Three university labs have asked us for a walking humanoid robot that they can program themselves: two legs, two arms, and hands that hold things. I think we can sell about ten a year, each built to order. Every customer will want something different, a sensor here or a computer there, so a change mustn't cost us new tooling. They also need to get at the battery and computer from the front without taking the frame apart.

It works indoors on flat dry floors, and has to pass a door 800 mm wide and 2 m high. It should walk at 1 m/s and carry 2 kg in each hand with the grip 600 mm out from the shoulder. Aim for 60 kg, so that two people can move it. In the lab it hangs from a hoist while people tune it. Keep it at 48 V nominal and never above 60 V. One charge should last 1.2 hours at an average of 500 W. It should sense what is in front of it and show its state across a room. There must be a stop button on the robot and another by radio. When either is pressed it has to go down under control, and the drives must be dead within 2 seconds.

We're a sheet-metal and machining shop with two fitters. There's no money for moulds or dies. Parts and bought-in items should stay under €60,000 a robot.

**Design reasoning**

**What standing and carrying ask of the joints**

I work with 69 kg, which is what the groups add up to: torso 15, pelvis 8.5, legs 28.6 and arms 17 kg. That is above the 60 kg wanted, but sizing joints for a mass I don't reach would be wrong.

In a deep crouch on both flat feet, with the shins leaning 30°, each knee carries about 29 kg. At worst that weight stands over the heel's edge, 415 mm × sin 30° + 80 mm = 288 mm behind the knee, which makes 82 N m. On one foot, the hip holds the trunk 125 mm and the free leg 250 mm to one side: 9.81 × (40.5 × 0.125 + 14.3 × 0.25) = 85 N m. A walking knee bends some 40° in 0.2 s, which peaks near 400°/s.

**Twenty-eight joints from three modules**

Six axes a leg, seven an arm, a waist and a neck make 28. One module size would be simplest to stock. But if all were large, their bought motors and reducers alone would weigh 28 × 1.46 = 41 kg. Three sizes (124, 100 and 74 mm across) bring that to 23 kg with one construction: a frameless motor in a turned housing, a bought cycloidal reducer whose crossed roller bearing carries the next link, and a driver board in a printed cover.

Waist, hip roll and knee use 40:1 on the large motor: 2.95 × 40 × 0.88 = 104 N m rated, 180 N m peak, and 450°/s at the knee. Hip pitch uses 25:1. It gives only 65 N m, but the leg feels 0.39 of the rotor inertia that it would at 40:1.

**A hip that bends its own yaw joint**

Roll sits behind the hip, pitch in the middle of it and yaw in the top of the thigh. Roll and pitch can both peak at 180 N m, so the yaw joint may see √(180² + 180²) = 255 N m of tilt. Its reducer bearing is rated for 185. The 124 mm module would run into the thigh's side flanges, so a second crossed roller bearing rated for 280 N m goes beyond the bulkhead. The arm's yaw joint has the same trouble, 120 N m against 60, and gets the same bearing.

Hip brackets and yokes are milled from 7075. They are short angles up to 12 mm thick, twice our thickest folded sheet.

**Driving the knee from the thigh**

A module on the knee axis needs no linkage. But it puts about 2 kg at 435 mm from the hip instead of 226 mm, adding 2 × (0.435² − 0.226²) = 0.28 kg m² to every swing. I put it in the thigh, with a 45 mm crank and a rod to an equal lever on the shin.

The lever leads by 30°, so over the 0 to 120° range its effective arm is 22.5 mm at both ends. Peak rod force is 180 / 0.0225 = 8 kN. Where the rod steps round the knee's sleeve it is 18 × 10 mm and 7.5 mm off the line of pull: 44 MPa direct plus 111 MPa bending, where 7075 yields at about 500. Fatigue at its eyes is still to be calculated. An outboard needle bearing supports the crank, and an elastomer buffer ends the bend.

**Two motors sharing each ankle**

The ankle modules sit 125 and 238 mm below the knee and work the foot through push rods, which keeps their mass high. Together they give 86 N m in pitch, 170 at peak. Standing on the toes needs 677 N × 0.195 m = 132 N m, so that is a short effort. Roll needs 677 × 0.045 = 30 N m and has 69. A steel cross in bronze bushes joins the shin to a plate foot with two ribs.

**Arms and hands**

With the arm straight out, 2 kg at 712 mm takes 14 N m. The arm's 8.5 kg, centred by estimate at 0.3 m, takes 25. The shoulder's medium module gives 43. With the elbow bent square, 2 kg at 462 mm takes 9 N m, and forearm and hand, by estimate 4 kg at 0.25 m, take 10. So arm yaw needs about 19 of its 20 N m; the elbow needs the same and has 43. Wrist pitch needs under 10 of its 20.

The shoulder and elbow yokes are 6 mm sheet with a plain bush opposite the module. Screw friction on soft sheet is not to be trusted with 85 N m, so two 6 mm dowels on a 42 mm circle carry it: 2.0 kN each over 6 × 6 mm, 56 MPa against the sheet's yield of about 190.

Each finger has a small linear drive and a link that curls its tip; the thumb has a servo. A finger's 0.5 N m gives 12 N at 40 mm, so four press with 50 N. At a friction of 0.3 on two faces that holds 30 N against the load's 20. At the fingertips it does not.

**A frame that a laser and a brake can make**

Milling a thigh from solid starts with 132 × 90 × 372 mm, or 12 kg of aluminium, mostly for chips. Casting needs patterns. So the long pieces are folded 5052 sheet, 2 to 4 mm, which bends at an inside radius equal to its gauge. A customer's change is then a new cutting file. This choice does most for the price.

Flat bulkheads are laser-cut 6061 plate, thick enough for threads in their edges. It stays flat because it would crack at such bends. Hubs and necks are turned, the knee's pins are 42CrMo4, and hands, module covers and cable guards are printed in PA12, which needs no mould.

**Power, leads and going down safely**

A 48 V, 16 Ah pack holds 768 Wh; 500 W for 1.2 h uses 600. A brake chopper is there to hold the rail under 57 V. Each limb has one chain of power and data from driver to driver, which branches in the leg to hip yaw and ankle motors. The leads have slack at each joint, and printed guards line their windows in the torso's floor and sides and in the pelvis's upper deck. The computer shares out the battery's 100 A.

Brakes could lock the joints, but a locked biped still topples. Instead a stop tells the computer to crouch, and a safety relay drops the contactor 1.5 s later. A driver without supply shorts its motor, which damps what fall is left.

**Building and opening it**

Modules are built first. Then come the pelvis, each shin round its knee sleeve and ankle fork, and each thigh round its knee drive. The torso is built up on the waist. Each arm is put together on the bench and goes into its shoulder yoke last. Dowel holes in thigh, shin and elbow are reamed through both pieces together, so those pieces stay as marked sets.

The chest panel comes off with four thumb screws and the two screws of its corner guards, and its leads are unplugged as it comes away. Battery and computer lie behind it. But the battery's power leads plug in at its rear face, through windows in the rack, so a battery change also means taking off the back panel.

**Against the brief**

- Door: met with the arms down, 1,741 mm tall and about 640 mm wide with its leads.
- Dry indoor floors: met; the module covers are open, so it must stay dry.
- Mass: missed, about 69 kg against 60. The hoist takes it by two M10 eyes, rated for 230 kg each on a straight pull; two people will find it heavy. A wheeled gantry that passes the door must come with it, so that nobody lifts it; it isn't drawn yet. Will the buyer take 69 kg on wheels?
- Walking at 1 m/s: to be tested. The knee is fast enough, 450°/s against some 400; what a step asks of hip pitch and ankles must be worked out.
- 2 kg a hand at 600 mm: the grip reaches 712 mm, but the torques aren't shown to suffice. On estimated arm masses the shoulder needs 39 of its 43 N m and arm yaw 19 of its 20. The masses must be summed from the pieces, and the arm lightened if they come out higher. To be tested; not with fingertips alone.
- Run time: met on paper, 78 % of the pack. The 500 W average is to be tested.
- Voltage: not shown. The chopper takes 1 kW, but one knee braking at 180 N m and 450°/s returns up to 1.4 kW, which a full battery may refuse. The drivers must cap that, or the chopper must grow; then hard braking is to be tested.
- Stop: one button is on the back, one works by radio. Power goes after 1.5 s of the 2; how soon the drivers' capacitors then run down needs a sum. The crouch is to be tested.
- Front access: met for the computer; missed for the battery, whose leads are reached from the back. Its plugs must move to its top, beside the computer, as the 39 mm between battery and chest panel are too tight for them; the leads' way back through the rack has to be worked out.
- Sensing and status: a lidar and a lamp on the chest; range and visibility to be tested.
- Changes without tooling: met for folded sheet, printed pieces and plates. A plate's threads are drilled by program on the mill. That takes more setting up than a drilling jig, but with a jig every moved thread would need a new one.
- Programming by the labs: the computer reaches every driver by CAN; its software interface is still to be settled.
- Cost: not costed. Quotes must be set against the €60,000, and two fitters' hours against ten a year. Folded sheet, one module pattern and no moulds serve it.

Weak spots remain. On one foot, with the shin leaning 30°, the knee needs 63.5 kg × 9.81 × 0.208 m = 130 N m, more than its continuous 104, so the robot can't stay in that pose. Over the heel it needs 179, practically its peak. The time that the motor bears this must be calculated, and the gait kept within it. At peak knee torque one small spot in the thigh is estimated at 240 MPa, more than 5052 sheet yields at, and needs a strain gauge. It must first be thickened until the sum stays safely below yield, which adds weight. There are no brakes, so the robot sinks without power. It could fall on someone, so near people it must walk on a slack line from the gantry. Past the door the gantry's posts must spread, so that the arms clear them and a fall can't tip it; it and the roof have to be worked out for the jerk. The encoder chip's pin numbers must be checked against its data sheet before boards are ordered.

The model that follows has none of these changes yet. Next:

1. Strengthen the thigh and settle gantry and roof: the release waits for them.
2. Move the battery's plugs and ask about the mass: it waits for these too.
3. Work out the braking power, the arm's masses and how long the knee's motor bears its peak: each may change parts, so it waits for these as well.

design.py (build123d, millimetres) builds the pieces and their assembly, and ends with product, the parts list, where each made piece names the folder of its shop programs. Part 1 of 5:

FILE: design.py
"""Every link is drawn upright in a frame of its own: x back, y out to the robot's right, z up.
The left limbs are the right ones mirrored in y."""

import math
from collections import defaultdict
from contextlib import contextmanager
from typing import NamedTuple

from build123d import *


# ---------------------------------------------------------------- fasteners and fits
PITCH = {3: 0.5, 4: 0.7, 5: 0.8, 6: 1.0, 8: 1.25, 10: 1.5}  # a hole of one of these sizes is a thread
CLEAR = {3: 3.4, 4: 4.5, 5: 5.5, 6: 6.6, 8: 9.0}
CLINCH = {4: (5.4, 7.9, 2), 6: (8.7, 11, 4)}  # hole, body and height of a self-clinching nut
LEAD = 0.5  # lead-in chamfers
TAP_LEAD = 0.4  # pitches that a tap goes past the depth of a blind thread
PRESS, NEEDLE_PRESS = 0.01, 0.02  # interference of bearing seats: M6, and N6 and n5 for the needle bearing
H7 = 0.01  # a reamed hole over its nominal size
DOWEL, DOWEL_HOLE = (4, 12), 10.5  # ISO 2338; each is pressed into the thicker piece and stands out by the thinner one's gauge
TIGHT = 0.04  # interference of pins, bushes and stubs
PLAY, CUT_PLAY = 0.05, 0.3  # running fits and pilots: machined, and cut by laser
BOND = 0.06  # glued seats
RETAINED = 0.02  # play of a bearing's ring that is bonded with retaining compound
WASHER = {4: (4.3, 12, 1.6), 5: (5.3, 15, 2)}  # DIN 7349
PULL_DOWEL = (6, 16)  # ISO 8735; driven in after the screws
PULL_SEAT, PULL_BED = PULL_DOWEL[0] - TIGHT / 2, PULL_DOWEL[0] + 0.15  # pressed; bedded in retaining compound, so that a yoke fits any reducer without play
P_CLIP, P_CLIP_TAB, P_CLIP_REACH = (10.6, 14, 9), 1.6, 16  # bore, outside and width; the screw lies so far from the bore


# ---------------------------------------------------------------- joint modules
class Driver(NamedTuple):
    """A driver board."""

    name: str
    d: float
    screws: float  # their circle
    phase_r: float
    phase_angles: tuple
    socket: str  # the spring sockets that take the stator's pins
    socket_size: tuple  # bore, outside, length
    plug_x: float  # where a cable ends in one of the two plugs for 48 V
    plug_y: float
    plug_h: float  # of their cables above the board
    mouth: float  # half the width of the cover's opening for them
    pegs: tuple = ()  # of the sockets' housings
    guard: tuple = ()  # length, width and height of the cover's two ribs, which keep knocks off plugs and fuses


PLUG_PEG, PLUG_PEGS, HEAVY_PEG_X, HEAVY_PLUG_Y = 3, (-8.55, 8.55), 37, 19  # Mega-Fit: a socket of eight poles has two pegs, one of four poles has one
PLUG_PINS = 7.3  # from its pegs to its first row of pins
BATTERY_AMPS, LEG_AMPS, ARM_AMPS = 100, 75, 12  # the most that the drivers may draw together
LIGHT = Driver("Driver board", 56, 49, 25, (98, 120, 142), "Phase socket", (2, 2.8, 6), 27, 7, 3, 12)
HEAVY = Driver("Large driver board", 100, 92, 45, (95, 120, 145), "Large phase socket", (3.6, 6, 7), 45, HEAVY_PLUG_Y, 7, 32,
               ((HEAVY_PEG_X, 0), *((HEAVY_PEG_X, s * HEAVY_PLUG_Y + y) for s in (-1, 1) for y in PLUG_PEGS)), (44, 3, 7))


class Module(NamedTuple):
    """A joint module. Its mounting face is z = 0, its output points to +z."""

    name: str
    d: float
    gear: float  # length of the reducer
    pilot: float
    out_d: float
    out_z: float
    mount: tuple  # circle, count and thread of the mounting screws
    hub: tuple  # circle, count and thread of the output screws
    stator_d: float
    gap_d: float
    stack: float
    torque: float  # of the motor, rated
    gearing: str  # the reducer's name
    ratio: int
    peak: float  # what the reducer bears, and the driver's limit
    grams: tuple  # reducer case, output, eccentric, stator, magnet ring
    tilt: int  # the moment that the output bearing is rated for
    driver: Driver
    windows: tuple = ()  # diameter and circle of the six in the housing's floor
    pins: tuple = ()  # angles of the output's holes for pull dowels

    @property
    def rated(self):
        return round(self.torque * self.ratio * EFFICIENCY)

    @property
    def back(self):
        """The housing's rear face."""
        return -self.gear - self.stack - 2 * WINDING - 4

    @property
    def length(self):
        return COVER_H - self.back

    @property
    def tie(self):
        """The circle of the screws in the housing's rim."""
        return self.d - 8


LARGE = Module("Large", 124, 28, 88, 82, 12, (106, 6, 5), (60, 6, 5), 108, 78, 17, 2.95, "Large", 25, 180, (500, 390, 40, 420, 110), 300, HEAVY, (25, 68))
MEDIUM = Module("Medium", 100, 22, 70, 64, 7, (82, 8, 4), (42, 4, 5), 84, 60, 13, 1.35, "Medium", 36, 85, (280, 210, 28, 210, 65), 185, LIGHT, (18, 52), (90, 270))
SMALL = Module("Small", 74, 18, 50, 45, 6, (62, 4, 4), (30, 4, 4), 58, 40, 11, 0.5, "Small", 45, 32, (125, 80, 20, 95, 30), 60, LIGHT)
SLOW = LARGE._replace(gearing="Slow", ratio=40)  # waist, hip roll and knee
MODULES = (LARGE, SLOW, MEDIUM, SMALL)
EFFICIENCY = 0.88  # of the cycloidal reducers
PILOT_H, SPIGOT_D, SPIGOT_H, DOWEL_D = 2, 16, 2.5, DOWEL[0]
WINDING, AIR_GAP, MAGNET_T, WEB = 3, 0.4, 4, 2
STUB_D, STUB_FLATS, STUB_PLAY, FLATS_PLAY, ECCENTRIC_D = 10, 8, 0.03, 0.1, 20  # retaining compound fills the play
PEG_D, PEG_IN, LEAD_FRAME, MAGNET, MAGNET_SUNK = 2, 6.5, 1.5, (6, 3), 0.5
ROTOR_BEARING = (12, 21, 5, 14.9)  # 6801: bore, outside, width, inner ring
SNAP_RING, SNAP_GROOVE, SNAP_BOSS = (18.2, 21.7, 1), 1.1, 2.5  # SB 21, behind the rotor's bearing
SHAFT_BORE, SHAFT_COLLAR, ROTOR_BOSS, ROTOR_RIM, ROTOR_WEB, ROTOR_END = 5.5, 14.4, 18, 2, 2.5, 5.5  # the hub's end lies between shaft and encoder
YAW_BEARING, YAW_SHOULDERS = (50, 66, 8, 57.8), (56, 61)  # second crossed roller bearing of hip yaw and arm yaw
YAW_CUP, YAW_LIP, YAW_FLANGE, YAW_SCREWS = 73, 2.5, 90, MEDIUM.mount[:2]
COVER_H, COVER_T, COVER_EYE, COVER_SEAT, COVER_LIP = 15, 2, 40, 5, 3
DRIVER_GAP, BOARD_T, SOLDER_GAP = 2.5, 1.6, 0.1
RIM_STEP, RIM_DEPTH, PILOT_TABS = 1.3, 1.5, (45, 165, 285)  # the housing's recess, and the cover's tabs in it
THIRDS, TIES, COVER_SCREWS = (60, 180, 300), (60, 240), (120, 300)  # board, tie and cover screws leave the cable mouth at 0 free
COVER_THREAD = 7

# ---------------------------------------------------------------- skeleton
HIP_Y, ROLL_UP, HIP_DROP, THIGH, SHIN, ANKLE_H = 125, 15, 24, 435, 415, 36
PELVIS_X, WAIST_X, TORSO_Z = 5, 10, 254
SHOULDER_Y, SHOULDER_Z, UPPER_ARM, FOREARM = 228, 358, 250, 207
NECK_X = -70
SKIN, WALL, BRACKET, DECK = 2, 3, 4, 8  # sheet and plate gauges

POSE = {"hip roll": (0, 3), "hip pitch": (6, -1), "hip yaw": (0, 0), "knee": (16, 56), "ankle pitch": (10, 3),
        "shoulder pitch": (9.5, -17), "shoulder roll": (2, 4), "arm yaw": (0, 0), "elbow": (12, 33),
        "forearm twist": (28, 10), "wrist pitch": (5, -7), "wrist twist": (0, 0), "fingers": (60, 70), "thumb": (35, 30)}

# ---------------------------------------------------------------- pelvis
ROLL_FACE, BEAM_T, BEAM_HALF = 133, 25, 68  # the roll modules' mounting face; the beam's eight-sided ends
CAGE_X = (138, 218)
LOWER_DECK, UPPER_DECK = 90, 198
COLUMN_HALF, COLUMN_BACK, LIP = 65, 45, 5
WING_X, WING_Y = (103, 154), 182
KEEL_X, KEEL_LOW, KEEL_HALF, KEEL_RIM, KEEL_WEB = -38, -8, 27, 8, 6
NOSE_X = -54
KEEL_TOP_SCREWS = [(x, y) for x in (-8, 85) for y in (-16, 16)]
KEEL_END_SCREWS = [(y, z) for y in (-16, 16) for z in (16, 64)]
BEAM_TOP_SCREWS = [(137, y) for y in (-76, -40, 40, 76)]
NOSE_SCREWS = [(-29, LOWER_DECK - 6), (-29, KEEL_LOW + 5)]
COLUMN_SCREWS, WING_SCREW, BACK_SCREWS, CAGE_SCREW = (22, 37), 137, (-105, 105), (144, 20)
IMU_AT, IMU_EARS = (45, 41), 24
COLUMN_WINDOW, WEB_X, WEB_Y, WEB_SCREWS = 18, (43, 76), 58.5, (50, 69)  # the cover's window keeps so far from the decks; the webs between them

# ---------------------------------------------------------------- hip
HIP_T, HIP_HALF, PITCH_FACE = 12, 38, 34
YOKE_TOP, YOKE_IN = -67, -30

# ---------------------------------------------------------------- thigh
THIGH_X, THIGH_Y, THIGH_TOP, THIGH_FLANGE = 66, 45, -95, 29
BAND_Z, BAND_SCREW = (-322, -305), (0, -313.5)
KNEE_BACK, KNEE_BELOW, REAR_END = 33, 30, -296
CRANK_Z, KNEE_FACE = -226, -14
KNEE_CRANK, KNEE_LEAD = 45, 30  # the lever leans forward of upright at a straight knee
CRANK_T, CRANK_BOSS, CRANK_H, CRANK_POST, CLEVIS_END, CRANK_PIN_SUNK = 7, 12, 31, 25, 10, 3.5
ROD_T, ROD_EYE, ROD_HALF = 10, 13, 8
ROD_BOW, ROD_RELIEF = (-16.5, -100, -150, -185), (60, (31.5, -167))  # the rod steps round the knee's sleeve
CRANK_BEARING, KNEE_BEARING = (15, 28, 14, 20), (17, 35, 14, 22.8)  # NA4902 and 3003
HUB_D, HUB_T, HUB_SPIGOT, HUB_SCREWS, HUB_BOSS = 58, 5, 40, 49, (48, 7)
KNEE_PILOT, KNEE_THREAD, KNEE_PIN_END, KNEE_PIN_GAP = (12, 7.5), 10, 23, 0.2
SLEEVE_D, SLEEVE_SEAT, ROD_PIN_D = 26, 22, 14
TOP_SCREWS, TOP_DOWELS, MOTOR_SCREWS = (-20, 0, 20), (-31, 31), (-178, CRANK_Z, -274)
BRIDGE_T, BRIDGE_Z, BRIDGE_SCREWS, HOOK_SCREWS = 10, (-337, -289), [BAND_SCREW, (0, -329)], (-301, -325)
HUB_PLATE, HUB_PLATE_CORNER = (42, -165, -337), (20, 18)  # the corners clear the shin on its buffer
FLANGE_SCREWS, TRUSS_SCREWS = (35.5, (-180, -280)), [(-20, -329), (20, -329)]
KNEE_RANGE, STOP_DOWN = 120, 80  # at the range's end the shin's rear flange meets the buffer, so far below the knee
BUFFER_D, BUFFER_END, BUFFER_H, BUFFER_STUD, BUFFER_SCREWS = 34, 30, 30, 10, [(y, -305) for y in (-10, 10)]
THIGH_CLIP, SHIN_CLIP = ((-17, -339), 195), ((0, -63), 75)  # the ankle leads' clips: screw, and direction from it to the bore
BUSH, BUSH_FITTED = (12, 16, 10), (12.03, 16.04, 10)  # ISO 4379: sold with s6 outside and E6 inside, which its H7 seat closes to H8
BUSH_SEAT, DOWEL_SEAT = BUSH[1] + H7, DOWEL_D - TIGHT / 2
ANKLE_PIN = (11.97, 40)  # 12 f7
PIN_SEAT = ANKLE_PIN[0] - TIGHT

# ---------------------------------------------------------------- shin, ankle and foot
SHIN_X, SHIN_Y, SHIN_TOP, SHIN_KINK, SHIN_END, SHIN_END_X = 62, 34, -48, -292, -378, 25
ANKLE_MODULES, SHIN_EYE = (-125, -238), 99  # upper one drives the inner rod, lower one the outer
CHEEK_T, CAP_X, CAP_Z = 10, -77, (-88, -38, 14)
CHEEK_SCREWS = [(x * s, z) for s in (-1, 1) for x, z in ((30, -57), (44, -72))]
CHEEK_DOWELS = [(x, -56) for x in (-44, 44)]
LAP_Y, LAP_SCREWS, LAP_DEPTH = -17, (-124, -265), 26
STRIKER, STRIKER_DEPTH, CHEEK_HEEL = (-60, -112), 42, -106  # the lap runs on under the knee's buffer, and the inner cheek's heel behind it
FORK_X, FORK_H, LUG_Y, LUG_R = 16, 24, (11, 21), 12
FORK_SCREWS, FORK_DOWELS = [(x, SHIN_END + 8) for x in (-8, 8)], [(x, SHIN_END + 19) for x in (-9, 9)]
CROSS_D, CROSS_HALF, PILLOW_T = 26, 28, 10
ANKLE_CRANK, ANKLE_DISC, ANKLE_BAR = 55, (66, 5), (18, 9)
BALL_D, BALL_NECK, BALL_W, EYE_R, EYE_W, EYE_SHANK, PUSH_ROD_D = 22, 12, 22, 15, 9, 42, 12  # M8 rod ends
JAM_AT, JAM_H = 24, 4
TOE, HEEL, FOOT_Y, SOLE_T, FOOT_T = -195, 80, 45, 3, 5
RIB_Y, RIB_TOP = 25, 4
RIB_SCREWS, PILLOW_SCREWS, RIB_HOLES = (-140, -80, 0, 60), (-20, -7), [(-88, -8), (14, -23.5)]

# ---------------------------------------------------------------- torso and head
CHEST_X, BACK_X, TORSO_Y, TORSO_H, CHEST_CHAMFER = -143, 92, 150, 420, 22
CHEST_FLANGE, BACK_FLANGE, SIDE_X = -82, 66, (-112, 84)
SIDE_SCREWS, KNOBS, GUARD_Z, GUARD_SCREW = (-55, 0, 55), [(-101, 149), (-101, 400)], (3, 63), (-96, 33)
BACK_PANEL_SCREWS = [(76, 40), (76, 250), (76, 398)]
VENT_Z, VENT_PITCH, VENT_ROW, VENT_HOLE, VENT_SLOT = 237, 26, 12, 11, (27, 62)
VENT_FIELD = ((105, 100), (10, 100), (-105, -40), (-105, -100), (-10, -100), (105, 40))
LAMP_SCREWS = [(-52, VENT_Z + 57), (52, VENT_Z - 57)]
BUTTON_AT, LIDAR_Z, LIDAR_D, LIDAR_WINDOW = (-94, 387), 50, 80, (-22, 87, 22, 102)
LIDAR_H, HOOP_OFF, HOOP_BAR, HOOP_Z, HOOP_SCREWS = 62, 90, 14, (-11, 138), [(0, -4.5), (0, 130)]
BAR_Z, BAR_TILT, BAR_Y, BAR_W, BAR_KNEE, BAR_TIP, BAR_NOTCH, BAR_SCREW = 49, 24, 60, 10, 28, 112, 93, 12
EYE_AT, EYE_THREAD = (40, 122), 10
RACK_X, RACK_Z, RACK_BAR, RACK_TABS, RACK_SCREW_X = -8, (18, 284), 204, (75, 226), (-45, -27)
BATTERY, BATTERY_Z, BATTERY_OFF = (90, 200, 150), 93, 4
BATTERY_SCREWS = [(y, BATTERY_Z + z) for y in (-109, 109) for z in (-50, 50)]
POWER_BOARD, POWER_Z, POWER_SCREWS, STANDOFF = (150, 110), 222, (69, 49), 10
BRANCH_X, BRANCH_Y, LEG_Y, INLET_AT, BUS_AT = (-48, -24, 0, 24, 48), 38, -20, (10, -42), (50, -48)  # sockets of the power board
LEG_PEG_X = 66  # of the legs' sockets
FLANGE_TAB, FLANGE_HOLES, SIDE_HOLE = (5, 92, 123), [(-100, 80), (-100, 91)], (-74, 150)
SIDE_GRID = [(x, z) for x in RACK_SCREW_X for z in (217, 235)] + [(RACK_SCREW_X[1], 244)]
HANGER_AT, HANGER_SIZE, HANGER_SCREWS = (-86, -88), (20, 34, 44), (14, 26)  # on the floor's left front rib
FAN_AT, FAN_SIZE, FAN_SCREW, STOP_Z, CHARGE_AT = (60, 300), 60, 25, 372, (84, 26)
FLOOR_WAY, DECK_WAY, SIDE_WAY, WAY_R = (46, -36, 79, 36), (80, -22, 142, 22), (5, 222, 64, 294), 10  # windows that cables move in
HEAD_FLOOR, HEAD_TOP, HEAD_X, HEAD_Y, HEAD_CHAMFER = 76, 166, (-64, 52), 92, 26  # from the neck module's face
NECK_BACK, NECK_SCREWS, HEAD_SCREWS = 50, [(25, -20), (25, 20)], (-20, 38)

# ---------------------------------------------------------------- arm
ARM_X, ARM_OUT, ARM_IN, ARM_CHAMFER, ARM_TOP, ARM_END = 53, 58, -50, 30, 8, -138
SHOULDER_HALF, SHOULDER_R = 54, 36
YOKE_T, YOKE_R, YOKE_WINDOW = 6, 9, 14  # gauge and bend radius of both yokes; the shoulder cable's window
ELBOW_LUG, ELBOW_HOLE, YOKE_HOLES = (66, 57), (30, 43), [(x, -52) for x in (-43, 0, 43)]
WRIST_SLOT, WRIST_HOLE, WRIST_DISC = (-44, -90), (-9, -68), 66
ARM_SCREWS, SLEEVE_TOP = (-32, 12), -58
ARM_DECK, ARM_CUP_TURN = -123, 22.5  # the bulkhead's middle; the bearing cup's screws miss the threads in its rim
NECK_HOLLOWS = (13, 36)  # lightening holes in the arm's neck, and their circle
ELBOW_Y, ELBOW_TOP, ELBOW_TOP_X, ELBOW_R, ELBOW_YOKE = 40, 78, 32, 62, 78
ELBOW_HALF, ELBOW_BROW, ELBOW_APRON, ELBOW_NOTCH = 54, 26, -14, (22, 14)  # the front facet turns upright at the brow, and ends in a notched apron
BLOCK_T, BLOCK_CHEEK, BLOCK_CHAMFER = 9, (10, 19), 3.5  # the block under the elbow housing's roof
BLOCK_Z, BLOCK_SCREWS, BLOCK_DOWELS = 62, (-13, 13), (-26, 26)
HUB_R = 34
FORE_X, FORE_BACK, FORE_Y, FORE_TOP, FORE_END, FORE_SCREWS = 50, 42, 41, -94, -182, (-34, 30)
WRIST_BASE, WRIST_TOP, WRIST_HALF, WRIST_IN, WRIST_SCREWS = -155, -68, 43, -34, (-76, -96)
FORE_LIP, FORE_LIP_END = 20, -FOREARM - 22
RING_D, RING_BORE, RING_H, RING_FLOOR, RING_SCREW_Z = 82, 70, 17, 6, -12.5
IDLER_BUSH, IDLER_BORE, IDLER_HEAD = (12, 14, YOKE_T), 7.5, (17, 2.5)  # ISO 3547

# ---------------------------------------------------------------- hand
PALM_Y, PALM_FLOOR, PALM_TOP, SHELL_T = 14, 4, -22, 6
PALM = ((30, PALM_TOP, 0), (54, -48, 30), (52, -104, 0))  # half outline
KNUCKLE, FINGER_PITCH, FINGER_W, FINGER_R = (-2, -118), 25, 21, 9
FINGER_LEVER, FINGER_LEAD, FINGER_RANGE = 11, 40, 80
PUSHER_EYE, PUSHER_D, PUSHER_BODY, PUSHER_ROD = (5, -38), 12, (7, 56), 44
PHALANGES, TIP_CURL = (40, 25, 20), 35
LINK_AT, TIP_LEVER, TIP_LEAD, LINK_W, TONGUE_W = (-9, 10), 10, 70, 5, 12.5  # the link crosses the finger from the palm to the tip's lever
HINGE_PIN, LEVER_PIN, CLIP_GROOVE, DRIVE_GRIP = 3, 2, (2.3, 0.65), 96
THUMB_AT, THUMB_W, THUMB_BONES = (-35, -26, -60), 19, ((-14, -7), (-37, -31), (-44, -62))
SHELL_SCREWS, SHELL_BOSS, SHELL_SEAT = [(0, -50), (-25, -92), (25, -92)], 7, 1
SHELL_DISH, SHELL_SEAM, SHELL_SCALLOPS = (26, 3.5), ((31, -36), (41, -100)), (-107, -110)
CONTROLLER, CONTROLLER_Z, CONTROLLER_EARS, CONTROLLER_BOSS, PALM_INLET = (38, 26, 7), -76, 23, 1.5, (-6, -67)
SERVO_SCREWS, SERVO_LEAD = [(THUMB_AT[0] + x, THUMB_AT[2] + 11) for x in (-8, 8)], (THUMB_AT[0], THUMB_AT[2] + 6)


# ================================================================ drawing aids
X, Y, Z = Vector(1, 0, 0), Vector(0, 1, 0), Vector(0, 0, 1)
BASE = (Align.CENTER, Align.CENTER, Align.MIN)
CUT = Mode.SUBTRACT


def polar(r, angle, centre=(0, 0)):
    return centre[0] + r * math.cos(math.radians(angle)), centre[1] + r * math.sin(math.radians(angle))


def ring(d, count, centre=(0, 0), turn=0):
    """Points on a circle, half a step off the direction turn."""
    return [polar(d / 2, turn + 360 * (k + 0.5) / count, centre) for k in range(count)]


def side_at(y):
    """Sketch in (x, z); extrudes toward -y."""
    return Plane.XZ.offset(-y)


def front_at(x):
    """Sketch in (y, z); extrudes toward +x."""
    return Plane.YZ.offset(x)


def level_at(z):
    return Plane.XY.offset(z)


def rounded(corners):
    """The face inside corners (x, y) or (x, y, radius)."""
    points, edges, ends = [Vector(*c[:2]) for c in corners], [], []
    for k, corner in enumerate(corners):
        p, r = points[k], corner[2] if len(corner) > 2 else 0
        u, v = (points[k - 1] - p).normalized(), (points[(k + 1) % len(points)] - p).normalized()
        half = math.acos(max(-1, min(1, u.dot(v)))) / 2
        a, b = p + u * (r / math.tan(half)), p + v * (r / math.tan(half))
        ends.append((a, b))
        if r:
            edges.append(Edge.make_three_point_arc(a, p + (u + v).normalized() * (r / math.sin(half) - r), b))
    edges += [Edge.make_line(ends[k - 1][1], ends[k][0]) for k in range(len(ends)) if (ends[k - 1][1] - ends[k][0]).length > 1e-5]
    face = Face(Wire(edges))
    return face if face.normal_at().Z > 0 else -face


def outline(*corners, r=0, mode=Mode.ADD):
    """Sketch feature: a polygon whose corners have the radius r, unless they name their own."""
    add(rounded([c if len(c) > 2 else (*c, r) for c in corners]), mode=mode)


def window(*corners, r=1.5):
    outline(*corners, r=r, mode=CUT)


def span(x0, y0, x1, y1):
    return (x0, y0), (x1, y0), (x1, y1), (x0, y1)


def both_sides(*corners):
    """Corners at x >= 0, followed by their mirror images."""
    return *corners, *((-c[0], *c[1:]) for c in reversed(corners) if c[0])


def discs(d, *points, mode=Mode.ADD):
    with Locations(*points):
        Circle(d / 2, mode=mode)


def holes(d, *points):
    discs(d, *points, mode=CUT)


def slot(a, b, width, mode=CUT):
    a, b = Vector(*a), Vector(*b)
    with Locations((a + b) / 2):
        SlotCenterToCenter((b - a).length, width, rotation=math.degrees(math.atan2((b - a).Y, (b - a).X)), mode=mode)


def lever(a, ra, b, rb):
    """Sketch feature: two circles and the tangents between them."""
    way = math.degrees(math.atan2(b[1] - a[1], b[0] - a[0]))
    spread = math.degrees(math.acos((ra - rb) / math.dist(a, b)))
    outline(polar(ra, way - spread, a), polar(rb, way - spread, b), polar(rb, way + spread, b), polar(ra, way + spread, a))
    discs(2 * ra, a)
    discs(2 * rb, b)


def cross_windows(x0, y0, x1, y1, bar, which="NESW"):
    """Sketch feature: the triangular panes which, cut from a wall, leave an X of bars in a rectangle."""
    x, y, w, h = (x0 + x1) / 2, (y0 + y1) / 2, x1 - x0, y1 - y0
    dx, dy = bar / 2 * math.hypot(w, h) / h, bar / 2 * math.hypot(w, h) / w
    panes = {"N": ((x, y + dy), (x1 - dx, y1), (x0 + dx, y1)), "S": ((x, y - dy), (x0 + dx, y0), (x1 - dx, y0)),
             "E": ((x + dx, y), (x1, y0 + dy), (x1, y1 - dy)), "W": ((x - dx, y), (x0, y1 - dy), (x0, y0 + dy))}
    for key in which:
        outline(*panes[key], r=1.5)


def folded(t, *corners, r=None):
    """Sketch feature: the section of sheet t thick, bent at inside radius r, or t. The corners are outside ones, anticlockwise."""
    points, r = [Vector(*c) for c in corners], r or t
    inward = [Z.cross(b - a).normalized() for a, b in zip(points, points[1:])]
    inner = [p + (m + n) * (t / (1 + m.dot(n))) for p, m, n in zip(points, inward[:1] + inward, inward + inward[-1:])]
    bent = [0, *[1] * (len(points) - 2), 0]
    outline(*((p.X, p.Y, (r + t) * b) for p, b in zip(points, bent)), *((p.X, p.Y, r * b) for p, b in zip(inner[::-1], bent)))


def flange(t, a, b, out, down, length, angle=90):
    """Part feature: a flange along the edge a-b of a wall's outer face; out leads away from the wall, down into it."""
    plane = Plane(a, x_dir=out, z_dir=out.cross(down))
    corner = (2 * t * math.tan(math.radians(angle / 2)), 0)
    with BuildSketch(plane) as section:
        folded(t, (0, 0), corner, polar(length, angle, corner))
    extrude(section.sketch, amount=(Vector(b) - Vector(a)).dot(plane.z_dir), dir=plane.z_dir)


def turned(*profile, on=Plane.XY, mode=Mode.ADD):
    """Part feature: the profile (radius, z) revolved about the z axis of a plane."""
    revolve(on * (Plane.XZ * rounded(profile)), Axis(on.origin, on.z_dir), mode=mode)


def drilled(d, depth, way, *mouths):
    """Part feature: flat-ended holes from their mouths along a way."""
    add([Solid.make_cylinder(d / 2, depth, Plane(p, z_dir=way)) for p in mouths], mode=CUT)


def seats(d, depth, way, *mouths, point=False):
    """Part feature: fitted holes with a lead-in at their mouths, which may end in the drill's point."""
    for p in mouths:
        turned((0, 0), (d / 2 + LEAD, 0), (d / 2, LEAD), (d / 2, depth), (0, depth + 0.3 * d * point), on=Plane(p, z_dir=way), mode=CUT)


def tapped(m, depth, way, *mouths):
    """Part feature: blind threads, with the tap's lead, the core hole and the drill's point beyond them."""
    core, tap, end = (m - PITCH[m]) / 2, depth + TAP_LEAD * PITCH[m], depth + 2 * PITCH[m]
    for p in mouths:
        turned((0, 0), (m / 2, 0), (m / 2, tap), (core, tap), (core, end), (0, end + 0.6 * core), on=Plane(p, z_dir=way), mode=CUT)


def countersunk(m, depth, way, *mouths):
    """Part feature: clearance holes for ISO 10642 screws."""
    r, head = CLEAR[m] / 2, 1.12 * m + 0.05
    for p in mouths:
        turned((0, 0), (head, 0), (r, head - r), (r, depth), (0, depth), on=Plane(p, z_dir=way), mode=CUT)


def in_space(plane, points):
    return [plane.from_local_coords(p) for p in points]


def mount_holes(m, centre=(0, 0), mode=CUT):
    """Sketch feature: pilot bore and screw holes for a module's case."""
    discs(m.pilot + CUT_PLAY, centre, mode=mode)
    discs(CLEAR[m.mount[2]], *ring(*m.mount[:2], centre), mode=mode)


def hub_holes(m, centre=(0, 0), dowel=0, mode=CUT):
    """Sketch feature: reamed pilot bore and dowel hole, and screw holes, for a module's output."""
    discs(SPIGOT_D + PLAY, centre, mode=mode)
    discs(DOWEL_D + PLAY, polar(m.hub[0] / 2, dowel, centre), mode=mode)
    discs(CLEAR[m.hub[2]], *ring(*m.hub[:2], centre, dowel), mode=mode)


def pin_points(m, dowel=0):
    return [polar(m.hub[0] / 2, dowel + a) for a in m.pins]


def neck_spigot(m):
    return max(20, m.hub[0] - 12)


def neck_holes(m, mode=CUT):
    """Sketch feature: pilot bore and screw holes for the neck on a module's output."""
    discs(neck_spigot(m) + CUT_PLAY, (0, 0), mode=mode)
    discs(CLEAR[m.hub[2]], *ring(*m.hub[:2]), mode=mode)


def left_hand(part):
    return mirror(part, Plane.XZ)


# ================================================================ standard parts
def hex_socket(flats, top, depth):
    extrude(level_at(top) * rounded([polar(flats / math.sqrt(3), 60 * k) for k in range(6)]), amount=-depth, mode=CUT)


def shank(m, length):
    return (0, -length), (0.38 * m, -length), (m / 2, 0.12 * m - length)


def make_button_screw(m, length):
    head, high = {3: 5.7, 4: 7.6, 5: 9.5, 6: 10.5}[m], 0.55 * m
    with BuildPart() as screw:
        turned(*shank(m, length), (m / 2, 0), (head / 2, 0), (head / 2, 0.15 * high), (0.45 * head, 0.45 * high), (0.22 * head, high), (0, high))
        hex_socket(0.6 * m, high, 0.6 * high)
    return screw.part


def make_cap_screw(m, length):
    head = {3: 5.5, 4: 7, 5: 8.5, 6: 10, 8: 13}[m]
    with BuildPart() as screw:
        turned(*shank(m, length), (m / 2, 0), (head / 2, 0), (head / 2, m), (0, m))
        hex_socket(0.8 * m, m, 0.55 * m)
    return screw.part


def make_countersunk_screw(m, length):
    with BuildPart() as screw:
        turned(*shank(m, length), (m / 2, -0.62 * m), (1.12 * m, 0), (0, 0))
        hex_socket(0.6 * m, 0, 0.45 * m)
    return screw.part


def make_tapping_screw(d, length):
    with BuildPart() as screw:
        turned((0, -length), (0.1 * d, -length), (d / 2, 0.8 * d - length), (d / 2, 0), (0.95 * d, 0), (0.95 * d, 0.48 * d), (0.63 * d, 0.83 * d), (0, 0.83 * d))
    return screw.part


def make_tube(bore, outside, length):
    with BuildPart() as tube:
        turned(*span(bore / 2, 0, outside / 2, length))
    return tube.part


def make_inner_ring(bearing):
    return make_tube(bearing[0], bearing[3], bearing[2])


def make_outer_ring(bearing):
    return make_tube(bearing[3] + 0.4, bearing[1], bearing[2])


def make_nut(m, flats, high):
    with BuildPart() as nut:
        with BuildSketch():
            RegularPolygon(flats / 2, 6, major_radius=False)
            holes(m, (0, 0))
        extrude(amount=high)
    return nut.part


def make_clinch_nut(m):
    hole, body, high = CLINCH[m]
    with BuildPart() as nut:
        turned((m / 2, -0.9), (hole / 2, -0.9), (hole / 2, 0), (body / 2, 0), (body / 2, high), (m / 2, high))
    return nut.part


def make_bush(bore, outside, length):
    with BuildPart() as bush:
        add(make_tube(bore, outside, length))
        chamfer(bush.edges().filter_by(GeomType.CIRCLE), LEAD)
    return bush.part


def make_flanged_bush(bore, outside, length):
    """As it is sold: oversize outside, and with its running play inside."""
    inner, outer = (bore + PLAY) / 2, (outside + H7 + TIGHT) / 2
    with BuildPart() as bush:
        turned((inner, -0.7), (inner + 0.3, -1), (outer + 3, -1), (outer + 3, 0), (outer, 0), (outer, length - LEAD), (outer - LEAD, length), (inner, length))
    return bush.part


def make_e_clip():
    """DIN 6799 2.3, open toward +x."""
    with BuildPart() as clip:
        with BuildSketch():
            Circle(3)
            holes(CLIP_GROOVE[0], (0, 0))
            outline((0, -0.97), (1, -0.97), (3, -1.3), (3, 1.3), (1, 0.97), (0, 0.97), mode=CUT)
        extrude(amount=0.6)
    return clip.part


def make_hinge_pin(grip):
    """Its head bears on z = 0, and the groove for its clip begins at the end of the grip."""
    r, groove, end = HINGE_PIN / 2, CLIP_GROOVE[0] / 2, grip + CLIP_GROOVE[1]
    with BuildPart() as pin:
        turned((0, -1), (r + 1, -1), (r + 1, 0), (r, 0), (r, grip), (groove, grip), (groove, end), (r, end), (r, end + 1), (r - LEAD, end + 1.5), (0, end + 1.5))
    return pin.part


def make_snap_ring():
    """Without lugs, as it sits in its groove."""
    with BuildPart() as clip:
        add(make_tube(*SNAP_RING))
        with Locations((SNAP_RING[1] / 2, 0)):
            Box(6, 5, SNAP_RING[2], align=BASE, mode=CUT)
    return clip.part


def make_p_clip():
    """Its tab lies on z = 0 about the screw, and its bore runs along y."""
    bore, outside, wide = P_CLIP
    with BuildPart() as clip:
        with BuildSketch(side_at(wide / 2)):
            outline(*span(-wide / 2, 0, P_CLIP_REACH, P_CLIP_TAB))
            discs(outside, (P_CLIP_REACH, outside / 2))
            holes(bore, (P_CLIP_REACH, outside / 2))
        extrude(amount=wide)
        drilled(CLEAR[4], P_CLIP_TAB, Z, (0, 0))
    return clip.part


def make_dowel(d, length):
    with BuildPart() as dowel:
        Cylinder(d / 2, length, align=BASE)
        chamfer(dowel.edges().filter_by(GeomType.CIRCLE), d / 10)
    return dowel.part


# ================================================================ joint modules
def rim_points(m, angles, side=1):
    return [polar(m.tie / 2, a * side) for a in angles]


def driver_points(driver):
    return [polar(driver.screws / 2, a) for a in THIRDS]


def phase_points(driver, side=1):
    """On the board; the board lies face down in its module, which side -1 allows for."""
    return [polar(driver.phase_r, a * side) for a in driver.phase_angles]


def peg_at(m):
    """The stator's peg, which clocks it in the housing."""
    return m.stator_d / 2 - PEG_IN, 0


def stub_section(play=0, mode=Mode.ADD):
    """Sketch feature: the reducer's input, round with two flats."""
    add(Circle((STUB_D - play) / 2, mode=Mode.PRIVATE) & Rectangle(STUB_D + 2, STUB_FLATS - play, mode=Mode.PRIVATE), mode=mode)


def register_d(m):
    """The pilot between housing and reducer."""
    return m.stator_d - 8


def make_reducer_case(m):
    """Pin ring and outer race of the crossed roller bearing, with its lip seal."""
    recess, room = register_d(m) / 2, m.out_d / 2 + 0.5
    with BuildPart() as case:
        turned((room, PILOT_H), (m.pilot / 2 - LEAD, PILOT_H), (m.pilot / 2, PILOT_H - LEAD), (m.pilot / 2, 0), (m.d / 2 - 1, 0), (m.d / 2, -1), (m.d / 2, -m.gear),
               (recess, -m.gear), (recess, 5 - m.gear), (ECCENTRIC_D / 2 + 0.5, 5 - m.gear), (ECCENTRIC_D / 2 + 0.5, 8 - m.gear), (room, 8 - m.gear))
        drilled(m.mount[2], 11, -Z, *ring(*m.mount[:2]))
        drilled(3, 10, Z, *in_space(level_at(-m.gear), rim_points(m, TIES)))
    return case.part


def make_reducer_output(m):
    """Cycloid discs, carrier and inner race, with spigot and dowel."""
    r, top, eye = m.out_d / 2, m.out_z + SPIGOT_H, ECCENTRIC_D / 2 + 0.5
    with BuildPart() as output:
        turned((0, -2), (eye, -2), (eye, 8.3 - m.gear), (r + 0.4, 8.3 - m.gear), (r + 0.4, 0), (r, 0), (r, m.out_z), (SPIGOT_D / 2, m.out_z), (SPIGOT_D / 2, top - LEAD),
               (SPIGOT_D / 2 - LEAD, top), (5.5, top), (5.5, 1), (0, 1))
        with Locations((m.hub[0] / 2, 0, top - DOWEL[1] / 2)):
            add(make_dowel(DOWEL_D, DOWEL[1] / 2))
        drilled(m.hub[2], 12, -Z, *in_space(level_at(m.out_z), ring(*m.hub[:2])))
        if m.pins:
            drilled(PULL_SEAT, 12, -Z, *in_space(level_at(m.out_z), pin_points(m)))
    return output.part


def stub_shoulder(m):
    """Where the rotor's stub enters the reducer."""
    return 5.5 - m.gear


def make_reducer_eccentric(m):
    mouth = stub_shoulder(m)
    with BuildPart() as eccentric:
        with BuildSketch(level_at(mouth)):
            Circle(ECCENTRIC_D / 2 + 0.4)
            stub_section(mode=CUT)
        extrude(amount=-2.5 - mouth)
        turned((0, mouth), (STUB_D / 2 + LEAD, mouth), (STUB_FLATS / 2 - LEAD, mouth + 2), (0, mouth + 2), mode=CUT)
    return eccentric.part


def make_module_housing(m):
    """Turned cup for the stator, with the rotor's bearing seat and its ring groove in the floor, and a recess in its rim that centres the cover."""
    r, z, seat, bore = m.d / 2, -m.gear, (ROTOR_BEARING[1] + RETAINED) / 2, m.stator_d / 2 + BOND / 2
    pilot, floor, step = register_d(m) / 2 - PLAY / 2, z - WEB, z - WEB - 1 - WINDING
    rim, ledge, boss = m.stator_d / 2 + RIM_STEP, m.back + RIM_DEPTH, floor - SNAP_BOSS
    with BuildPart() as housing:
        turned((seat - 1.5, z + 4.5), (seat + 4, z + 4.5), (seat + 4, z + 1.5), (pilot - LEAD, z + 1.5), (pilot, z + 1.5 - LEAD), (pilot, z), (r, z), (r, m.back),
               (rim + 0.3, m.back), (rim, m.back + 0.3), (rim, ledge), (bore + LEAD, ledge), (bore, ledge + LEAD), (bore, step), (bore - 1.5, step), (bore - 1.5, floor),
               (seat + 3, floor), (seat + 3, boss), (seat + 0.3, boss), (seat, boss + 0.3), (seat, floor + ROTOR_BEARING[2]), (seat - 1.5, floor + ROTOR_BEARING[2]))
        turned(*span(0, floor - SNAP_GROOVE, SNAP_RING[1] / 2, floor), mode=CUT)
        drilled(CLEAR[3], z - m.back, -Z, *in_space(level_at(z), rim_points(m, TIES)))
        drilled(PEG_D + 0.2, WEB + 1.5, -Z, (*peg_at(m), z + 1.5))
        if m.windows:
            drilled(m.windows[0], WEB + 1.5, -Z, *in_space(level_at(z + 1.5), ring(m.windows[1], 6)))
        tapped(3, COVER_THREAD, Z, *in_space(level_at(m.back), rim_points(m, COVER_SCREWS)))
    return housing.part


def stack_top(m):
    return -m.gear - WEB - 1 - WINDING


def make_stator(m):
    """Potted, with a peg in front and a lead frame behind, whose three pins plug into the driver board as the cover goes on."""
    top, inner, outer, driver = stack_top(m), m.gap_d / 2 + AIR_GAP, m.stator_d / 2, m.driver
    bottom, (pin, _, depth) = top - m.stack, driver.socket_size
    first, last = -driver.phase_angles[0] + 7, -driver.phase_angles[-1] - 7
    with BuildPart() as stator:
        turned((inner, bottom), (inner + 1, bottom), (inner + 1, bottom - WINDING), (outer - 2.5, bottom - WINDING), (outer - 2.5, bottom), (outer, bottom),
               (outer, top), (outer - 2.5, top), (outer - 2.5, top + WINDING), (inner + 1, top + WINDING), (inner + 1, top), (inner, top))
        with Locations((*peg_at(m), top + WINDING - 1)):
            add(make_dowel(PEG_D, 5))
        with BuildSketch(level_at(bottom - WINDING)):
            Circle(outer - 2.6)
            holes(2 * (driver.phase_r - pin), (0, 0))
            outline((0, 0), polar(m.d, first), polar(m.d, last), mode=Mode.INTERSECT)
        extrude(amount=-LEAD_FRAME)
        tip = m.back - DRIVER_GAP - depth + LEAD
        with Locations(*in_space(level_at(tip), phase_points(driver, -1))):
            add(make_dowel(pin, bottom - WINDING - LEAD - tip))
    return stator.part


def make_rotor(m):
    with BuildPart() as rotor:
        turned(*span(m.gap_d / 2 - MAGNET_T, stack_top(m) - m.stack, m.gap_d / 2, stack_top(m)))
    return rotor.part


def hub_back(m):
    """The rotor hub's rear face."""
    return stack_top(m) - m.stack - 1.5


def make_rotor_shaft(m, grinding=0):
    """Hollow: stub that is bonded in the reducer's eccentric, ground bearing seat, collar, and plug for the hub."""
    stub, seat, collar = (STUB_D - STUB_PLAY) / 2, (ROTOR_BEARING[0] + PRESS) / 2, SHAFT_COLLAR / 2
    top, floor, shoulder, end = stack_top(m), -m.gear - WEB, stub_shoulder(m), hub_back(m) + ROTOR_END
    with BuildPart() as shaft:
        turned((0, -3), (stub - LEAD, -3), (stub, -3 - LEAD), (stub, shoulder), (seat - 0.3, shoulder), (seat + grinding, shoulder - 0.3 - grinding), (seat + grinding, floor),
               (collar, floor), (collar, top), (seat, top), (seat, end + LEAD), (seat - LEAD, end), (0, end))
        drilled(SHAFT_BORE, -end, -Z, (0, 0))
        with BuildSketch(level_at(shoulder)):
            Rectangle(2 * STUB_D, 2 * STUB_D)
            Rectangle(2 * STUB_D, STUB_FLATS - FLATS_PLAY, mode=CUT)
        extrude(amount=-shoulder, mode=CUT)
    return shaft.part


def rotor_hollow(m):
    """The outer diameter of the hollow in a rotor's hub; the small hub has no room for one."""
    d = m.gap_d - 2 * (MAGNET_T + ROTOR_RIM)
    return d if d > 2 * ROTOR_BOSS else 0


def make_rotor_hub(m):
    """Pressed on the shaft; it carries the magnet ring, and keeps the encoder's magnet away from steel."""
    bore, rim, pocket = (ROTOR_BEARING[0] + PRESS - TIGHT) / 2, m.gap_d / 2 - MAGNET_T - BOND / 2, (MAGNET[0] + BOND) / 2
    top, end = stack_top(m), hub_back(m)
    bottom, floor, sunk = top - m.stack, end + ROTOR_END - LEAD, end + MAGNET[1] + MAGNET_SUNK
    with BuildPart() as hub:
        turned((0, floor), (bore, floor), (bore, top - LEAD), (bore + LEAD, top), (rim - LEAD, top), (rim, top - LEAD), (rim, bottom), (rim + 1.5, bottom), (rim + 1.5, end),
               (pocket, end), (pocket, sunk), (0, sunk))
        if rotor_hollow(m):
            turned(*span(ROTOR_BOSS / 2, end, rotor_hollow(m) / 2, top - ROTOR_WEB), mode=CUT)
    return hub.part


def make_module_cover(m):
    """Back cover, open in the middle and toward the cable mouth, whose lip has slots for cable ties. Three tabs centre it; it carries the driver board."""
    r, z, end, posts = m.d / 2 - 1, m.back, -m.length, driver_points(m.driver)
    board, near, far = z - DRIVER_GAP - BOARD_T, m.driver.mouth, max(m.driver.mouth, 0.22 * m.d)
    root, pilot, tip = m.stator_d / 2 - LEAD, m.stator_d / 2 + RIM_STEP - 0.1, z + RIM_DEPTH - 0.2
    with BuildPart() as cover:
        turned((r, z), (r, end + 3), (r - 3, end), (COVER_EYE / 2, end), (COVER_EYE / 2, end + COVER_T), (r - 4, end + COVER_T), (r - COVER_T, end + 4), (r - COVER_T, z))
        with BuildSketch(level_at(z)):
            for a in COVER_SCREWS:
                slot(polar(m.tie / 2, a), polar(m.d / 2, a), 8.6, mode=Mode.ADD)
            Circle(r - 1, mode=Mode.INTERSECT)
        extrude(amount=COVER_T + 2 - COVER_H)
        for a in PILOT_TABS:
            with BuildSketch(Plane.XZ.rotated((0, 0, a - 7))):
                outline((root, z - COVER_LIP), (r - 1, z - COVER_LIP), (r - 1, z), (pilot, z), (pilot, tip - 0.3), (pilot - 0.3, tip), (root, tip))
            revolve(axis=Axis.Z, revolution_arc=14)
        with BuildSketch(level_at(board)):
            discs(5.6, *posts)
        extrude(amount=end + COVER_T - board)
        drilled(1.7, 7, -Z, *in_space(level_at(board), posts))
        drilled(CLEAR[3], COVER_SEAT, -Z, *in_space(level_at(z), rim_points(m, COVER_SCREWS)))
        for angles, start, depth in ((COVER_SCREWS, COVER_SEAT, COVER_H), (TIES, 0, 3.5)):
            with BuildSketch(level_at(z - start)):
                for a in angles:
                    slot(polar(m.tie / 2, a), polar(m.d / 2, a), 6.2, mode=Mode.ADD)
            extrude(amount=-depth, mode=CUT)
        with BuildSketch(level_at(z - COVER_LIP)):
            outline((0, -near), (m.d / 2, -far), (m.d / 2, far), (0, near))
        extrude(amount=-COVER_H, mode=CUT)
        if m.driver.guard:
            long, wide, high = m.driver.guard
            with BuildSketch(level_at(end)):
                for s in (-1, 1):
                    outline(*span(0, s * near, long, s * (near + wide)))
            extrude(amount=-high)
        with BuildSketch(level_at(z)):
            with Locations((r, 0)), GridLocations(0, 12.5, 1, 3):
                Rectangle(14, 3)
        extrude(amount=-1.3, mode=CUT)
    return cover.part


def make_driver_board(driver):
    with BuildPart() as board:
        with BuildSketch():
            Circle(driver.d / 2)
            holes(2.4, *driver_points(driver))
            holes(driver.socket_size[1] + SOLDER_GAP, *phase_points(driver))
            if driver.pegs:
                holes(PLUG_PEG, *driver.pegs)
        extrude(amount=BOARD_T)
    return board.part


def make_phase_socket(driver):
    """Its flange lies under the board, on z = 0."""
    bore, outside, length = (size / share for size, share in zip(driver.socket_size, (2, 2, 1)))
    with BuildPart() as socket:
        turned((bore, 0), (bore + 0.4, -0.5), (outside + 0.4, -0.5), (outside + 0.4, 0), (outside, 0), (outside, length), (bore, length))
    return socket.part


def make_encoder_magnet():
    with BuildPart() as magnet:
        Cylinder(MAGNET[0] / 2, MAGNET[1], align=BASE)
    return magnet.part


def make_neck(m, d, length):
    """Spacer on a module's output, with a spigot for the next link; its foot clears the mounting screws."""
    foot, spigot, pilot = min(d, m.out_d - 1) / 2, neck_spigot(m) / 2, (SPIGOT_D + PLAY) / 2
    step = [(foot, 6), (d / 2 - 1, 6), (d / 2, 7)] if d / 2 > foot else []
    hollow = [(spigot - 2, 5), (pilot, 5)] if spigot - 2 > pilot else []
    bore, top = max(spigot - 2, pilot), length + SPIGOT_H
    with BuildPart() as neck:
        turned((pilot + LEAD, 0), (foot - LEAD, 0), (foot, LEAD), *step, (d / 2, length - LEAD), (d / 2 - LEAD, length), (spigot, length), (spigot, top - LEAD),
               (spigot - LEAD, top), (bore, top), *hollow, (pilot, LEAD))
        drilled(CLEAR[m.hub[2]], length, Z, *ring(*m.hub[:2]))
        drilled(DOWEL_D + 0.2, length, Z, (m.hub[0] / 2, 0))
    return neck.part


def yaw_hub_length(m):
    """From a yaw module's output to the far side of the second bearing, which stands on its base on the bulkhead."""
    return DECK + BRACKET + YAW_BEARING[2] - m.out_z

def make_yaw_hub(m):
    """Seat for the second bearing. Its foot is faced to the step measured at assembly, so that the two bearings do not strain each other."""
    top, rim, seat, pilot, spigot = yaw_hub_length(m), YAW_SHOULDERS[0] / 2, (YAW_BEARING[0] - RETAINED) / 2, (SPIGOT_D + PLAY) / 2, SPIGOT_D / 2
    ledge, foot, bore, end = top - YAW_BEARING[2], min(rim, (m.out_d - 1) / 2), spigot - 2, top + SPIGOT_H
    step = [(foot, ledge - WALL), (rim, ledge - WALL)] if rim > foot else []
    with BuildPart() as hub:
        turned((pilot + LEAD, 0), (foot - LEAD, 0), (foot, LEAD), *step, (rim, ledge), (seat, ledge), (seat, top - LEAD), (seat - LEAD, top), (spigot, top), (spigot, end - LEAD),
               (spigot - LEAD, end), (bore, end), (bore, SPIGOT_H + LEAD), (pilot, SPIGOT_H + LEAD), (pilot, LEAD))
        drilled(CLEAR[m.hub[2]], top, Z, *ring(*m.hub[:2]))
        drilled(DOWEL_D + PLAY, top, Z, (m.hub[0] / 2, 0))
    return hub.part


def make_yaw_neck(m, length, hollows=None):
    """From the yaw hub to the next link; its rim shuts the bearing's inner ring in."""
    r, pilot, spigot, top = YAW_SHOULDERS[0] / 2, (SPIGOT_D + PLAY) / 2, neck_spigot(m) / 2, length + SPIGOT_H
    with BuildPart() as neck:
        turned((pilot + LEAD, 0), (r - LEAD, 0), (r, LEAD), (r, length - LEAD), (r - LEAD, length), (spigot, length), (spigot, top - LEAD), (spigot - LEAD, top), (pilot, top), (pilot, LEAD))
        drilled(CLEAR[m.hub[2]], length, Z, *ring(*m.hub[:2]))
        if hollows:
            drilled(hollows[0], length, Z, *ring(hollows[1], m.hub[1], turn=45))
    return neck.part


def make_yaw_base():
    """Under the second bearing's outer ring."""
    with BuildPart() as base:
        with BuildSketch():
            Circle((YAW_FLANGE + BRACKET) / 2)
            holes(YAW_SHOULDERS[1], (0, 0))
            holes(CLEAR[4], *ring(*YAW_SCREWS))
        extrude(amount=BRACKET)
    return base.part


def make_yaw_cup():
    """Shuts the outer ring in against the base. It floats on its screws, finds the module's axis, and is then clamped."""
    seat, lip, r, wide = (YAW_BEARING[1] + RETAINED) / 2, YAW_SHOULDERS[1] / 2, YAW_CUP / 2, YAW_BEARING[2]
    with BuildPart() as cup:
        turned((seat + LEAD, 0), (YAW_FLANGE / 2, 0), (YAW_FLANGE / 2, BRACKET), (r, BRACKET), (r, wide + YAW_LIP - LEAD), (r - LEAD, wide + YAW_LIP), (lip, wide + YAW_LIP),
               (lip, wide), (seat, wide), (seat, LEAD))
        drilled(CLEAR[4], BRACKET, Z, *ring(*YAW_SCREWS))
    return cup.part


def make_pivot_pin(d, length, m, end, head, high, socket, pilot=None):
    """Shoulder pin: the shoulder lies on z = 0; below it are a pilot (diameter, length) if it has one, the relief and the thread."""
    r, top, relief, start = (d - PLAY / 2) / 2, length + high, m / 2 - 0.7 * PITCH[m], -pilot[1] if pilot else 0
    fitted = [(pilot[0] / 2 - 0.3, start), (pilot[0] / 2, start + 0.3), (pilot[0] / 2, 0)] if pilot else []
    with BuildPart() as pin:
        turned((0, -end), (relief, -end), (m / 2, m / 2 - relief - end), (m / 2, start - 1.6 * PITCH[m]), (relief, start - 1.6 * PITCH[m]), (relief, start), *fitted,
               (r - 0.3, 0), (r, 0.3), (r, length), (head / 2, length), (head / 2, top - LEAD), (head / 2 - LEAD, top), (0, top))
        hex_socket(socket, top, 0.7 * socket)
        turned((0, 0), (socket / 2, 0), (socket / 2, 0.7 * socket + 1), (0, socket + 1), on=Plane((0, 0, top), z_dir=-Z), mode=CUT)
    return pin.part


# ================================================================ pelvis
EIGHTH = math.tan(math.radians(22.5))
BEAM_FRONT = ROLL_FACE - DECK
DECK_LEVELS = (LOWER_DECK + DECK / 2, UPPER_DECK + DECK / 2)


def cage_screws(side):
    """Seats on the beam's eight-sided end, and the ways they look."""
    x, off = CAGE_SCREW
    ways = [(Vector(0, side, s).normalized(), Vector(0, side, -s).normalized()) for s in (-1, 1)]
    return [(Vector(x, side * HIP_Y, ROLL_UP) + way * BEAM_HALF + along * off, way) for way, along in ways]


def make_pelvis_beam():
    """Carries both hip roll modules in pockets."""
    h, f = BEAM_HALF, BEAM_HALF * EIGHTH
    ends = [(side * HIP_Y, ROLL_UP) for side in (-1, 1)]
    with BuildPart() as beam:
        with BuildSketch(front_at(BEAM_FRONT)):
            outline(*both_sides((HIP_Y - h, KEEL_LOW, 12), (HIP_Y - f, ROLL_UP - h, 4), (HIP_Y + f, ROLL_UP - h, 4), (HIP_Y + h, ROLL_UP - f, 4), (HIP_Y + h, ROLL_UP + f, 4),
                                (HIP_Y + f, ROLL_UP + h, 4), (HIP_Y - f - 2, ROLL_UP + h, 12), (HIP_Y - f - 11, LOWER_DECK, 4)))
            for centre in ends:
                mount_holes(LARGE, centre)
            holes(CLEAR[5], *KEEL_END_SCREWS)
        extrude(amount=BEAM_T)
        with BuildSketch(front_at(ROLL_FACE)):
            discs(LARGE.d + 0.6, *ends)
            outline(*span(-55, KEEL_LOW + 8, 55, LOWER_DECK - 15), r=11)
        extrude(amount=BEAM_T, mode=CUT)
        tapped(5, 9, -Z, *in_space(level_at(LOWER_DECK), BEAM_TOP_SCREWS))
        for seat, way in cage_screws(1) + cage_screws(-1):
            drilled(4, 11, -way, seat)
    return beam.part


def make_pelvis_keel():
    """I-beam from the roll beam to the nose."""
    with BuildPart() as keel:
        with BuildSketch(side_at(KEEL_HALF)):
            outline(*span(KEEL_X, KEEL_LOW, BEAM_FRONT, LOWER_DECK), r=2)
            holes(4, *((IMU_AT[0] + s * IMU_EARS, IMU_AT[1]) for s in (-1, 1)))
            for x in (-8, 96):
                slot((x, IMU_AT[1] - 15), (x, IMU_AT[1] + 15), 36)
        extrude(amount=2 * KEEL_HALF)
        with BuildSketch(side_at(KEEL_HALF), side_at(-KEEL_WEB / 2)):
            outline(*span(KEEL_X + 6, KEEL_LOW + KEEL_RIM, BEAM_FRONT - KEEL_RIM, LOWER_DECK - KEEL_RIM), r=14)
        extrude(amount=KEEL_HALF - KEEL_WEB / 2, mode=CUT)
        drilled(5, KEEL_RIM + 1, -Z, *in_space(level_at(LOWER_DECK), KEEL_TOP_SCREWS))
        drilled(5, KEEL_RIM + 1, -X, *in_space(front_at(BEAM_FRONT), KEEL_END_SCREWS))
        for side in (-1, 1):
            tapped(4, 9, -Y * side, *in_space(side_at(side * KEEL_HALF), NOSE_SCREWS))
    return keel.part


def column_corners(half):
    return (WAIST_X - half * EIGHTH, half), (WAIST_X - half, half * EIGHTH), (WAIST_X - half, -half * EIGHTH), (WAIST_X - half * EIGHTH, -half)


def web_screws():
    return [(x, s * WEB_Y) for x in WEB_SCREWS for s in (-1, 1)]


def pelvis_deck_outline(lip):
    """Sketch feature: eight-sided in front, spreading to the wings behind."""
    rear = [(COLUMN_BACK + 8, COLUMN_HALF, 10), (WING_X[0], WING_Y, 10), (WING_X[1], WING_Y, 5)]
    if lip:
        rear = [(WAIST_X - 4, COLUMN_HALF + lip, 2), (WAIST_X - 4, COLUMN_HALF, 0), *rear]
    outline(*column_corners(COLUMN_HALF + lip), *((x, -y, r) for x, y, r in rear), *rear[::-1], r=5)
    for s in (-1, 1):
        window((74, s * 88), (108, s * 170), (142, s * 170), (142, s * 88), r=6)
        window(*span(92, s * 30, 126, s * 78), r=10)
    holes(CLEAR[5], *web_screws())


def pelvis_deck_threads(z):
    for s in (-1, 1):
        tapped(4, 8, -Y * s, *((x, s * COLUMN_HALF, z) for x in COLUMN_SCREWS), (WING_SCREW, s * WING_Y, z))
    tapped(4, 8, -X, *((WING_X[1], y, z) for y in BACK_SCREWS))


def make_pelvis_lower_deck():
    with BuildPart() as deck:
        with BuildSketch(level_at(LOWER_DECK)):
            pelvis_deck_outline(0)
            holes(CLEAR[5], *KEEL_TOP_SCREWS, *BEAM_TOP_SCREWS)
            window((-47, -22), (-20, -49), (-20, 49), (-47, 22), r=5)
            window(*span(2, -48, 74, 48), r=14)
            window(*span(96, -20, 140, 20), r=8)
        extrude(amount=DECK)
        pelvis_deck_threads(DECK_LEVELS[0])
    return deck.part


def make_pelvis_upper_deck():
    with BuildPart() as deck:
        with BuildSketch(level_at(UPPER_DECK)):
            pelvis_deck_outline(LIP)
            mount_holes(LARGE, (WAIST_X, 0))
            window(*span(*DECK_WAY), r=WAY_R)
        extrude(amount=DECK)
        pelvis_deck_threads(DECK_LEVELS[1])
    return deck.part


def make_waist_web():
    """Stands between the decks, each side of the waist module."""
    with BuildPart() as web:
        with BuildSketch(side_at(DECK / 2)):
            outline(*span(WEB_X[0], LOWER_DECK + DECK, WEB_X[1], UPPER_DECK), r=1)
        extrude(amount=DECK)
        for z, way in ((LOWER_DECK + DECK, Z), (UPPER_DECK, -Z)):
            tapped(5, 13, way, *((x, 0, z) for x in WEB_SCREWS))
    return web.part


def make_waist_cover():
    half = COLUMN_HALF + WALL
    with BuildPart() as cover:
        with BuildSketch(level_at(LOWER_DECK)):
            folded(WALL, (COLUMN_BACK, half), *column_corners(half), (COLUMN_BACK, -half))
        extrude(amount=UPPER_DECK - LOWER_DECK)
        with BuildSketch(side_at(half), side_at(-COLUMN_HALF)):
            outline(*span(WAIST_X, UPPER_DECK - 10, COLUMN_BACK, UPPER_DECK + DECK + 2))
            outline(*span(WAIST_X, LOWER_DECK - 2, COLUMN_BACK, LOWER_DECK + 10))
        extrude(amount=WALL)
        with BuildSketch(side_at(half)):
            outline(*span(WAIST_X - 11, LOWER_DECK + COLUMN_WINDOW, COLUMN_BACK + 10, UPPER_DECK - COLUMN_WINDOW), r=6)
        extrude(amount=2 * half, mode=CUT)
        drilled(CLEAR[4], 2 * half, -Y, *((x, half, z) for x in COLUMN_SCREWS for z in DECK_LEVELS))
    return cover.part


def make_pelvis_rear_frame():
    x, y, low, high = WING_X[1] + WALL, WING_Y + WALL, LOWER_DECK - 2, UPPER_DECK + DECK + 2
    with BuildPart() as frame:
        with BuildSketch(level_at(low)):
            folded(WALL, (WING_X[0], -y), (x, -y), (x, y), (WING_X[0], y))
        extrude(amount=high - low)
        with BuildSketch(side_at(y)):
            outline(*span(WING_X[0] + 8, 152, x - 14, UPPER_DECK - 6))
            outline((WING_X[0], 146), (WING_X[0] + 8, 146), (x - 14, UPPER_DECK - 12), (x - 14, UPPER_DECK), (x - 20, UPPER_DECK), (WING_X[0], 157), mode=CUT)
            discs(CLEAR[6], (WING_SCREW - 4, 120))
            discs(CLEAR[4], *((WING_SCREW, z) for z in DECK_LEVELS))
        extrude(amount=2 * y, mode=CUT)
        with BuildSketch(front_at(WING_X[1])):
            for left in (-165, -51, 63):
                cross_windows(left, LOWER_DECK + 16, left + 102, UPPER_DECK - 8, 12)
            discs(CLEAR[4], *((y, z) for y in BACK_SCREWS for z in DECK_LEVELS))
        extrude(amount=WALL, mode=CUT)
    return frame.part


def make_pelvis_nose():
    y, low, high = KEEL_HALF + SKIN, KEEL_LOW - 2, LOWER_DECK - 1
    with BuildPart() as nose:
        with BuildSketch(level_at(low)):
            folded(SKIN, (-10, y), (NOSE_X, y), (NOSE_X, -y), (-10, -y))
        extrude(amount=high - low)
        with BuildSketch(side_at(y)):
            outline((-10, high), (-22, low), (-10, low))
            outline((-42, 70), (-42, 30), (-26, 30), (-21, 70), r=2)
            outline((-42, 22), (-42, 2), (-29, 2), (-27, 22), r=2)
            discs(CLEAR[4], *NOSE_SCREWS)
        extrude(amount=2 * y, mode=CUT)
        with BuildSketch(front_at(NOSE_X)):
            with Locations((0, (low + high) / 2)), GridLocations(21, 46, 2, 2):
                RectangleRounded(15, 39, 2)
        extrude(amount=SKIN, mode=CUT)
    return nose.part
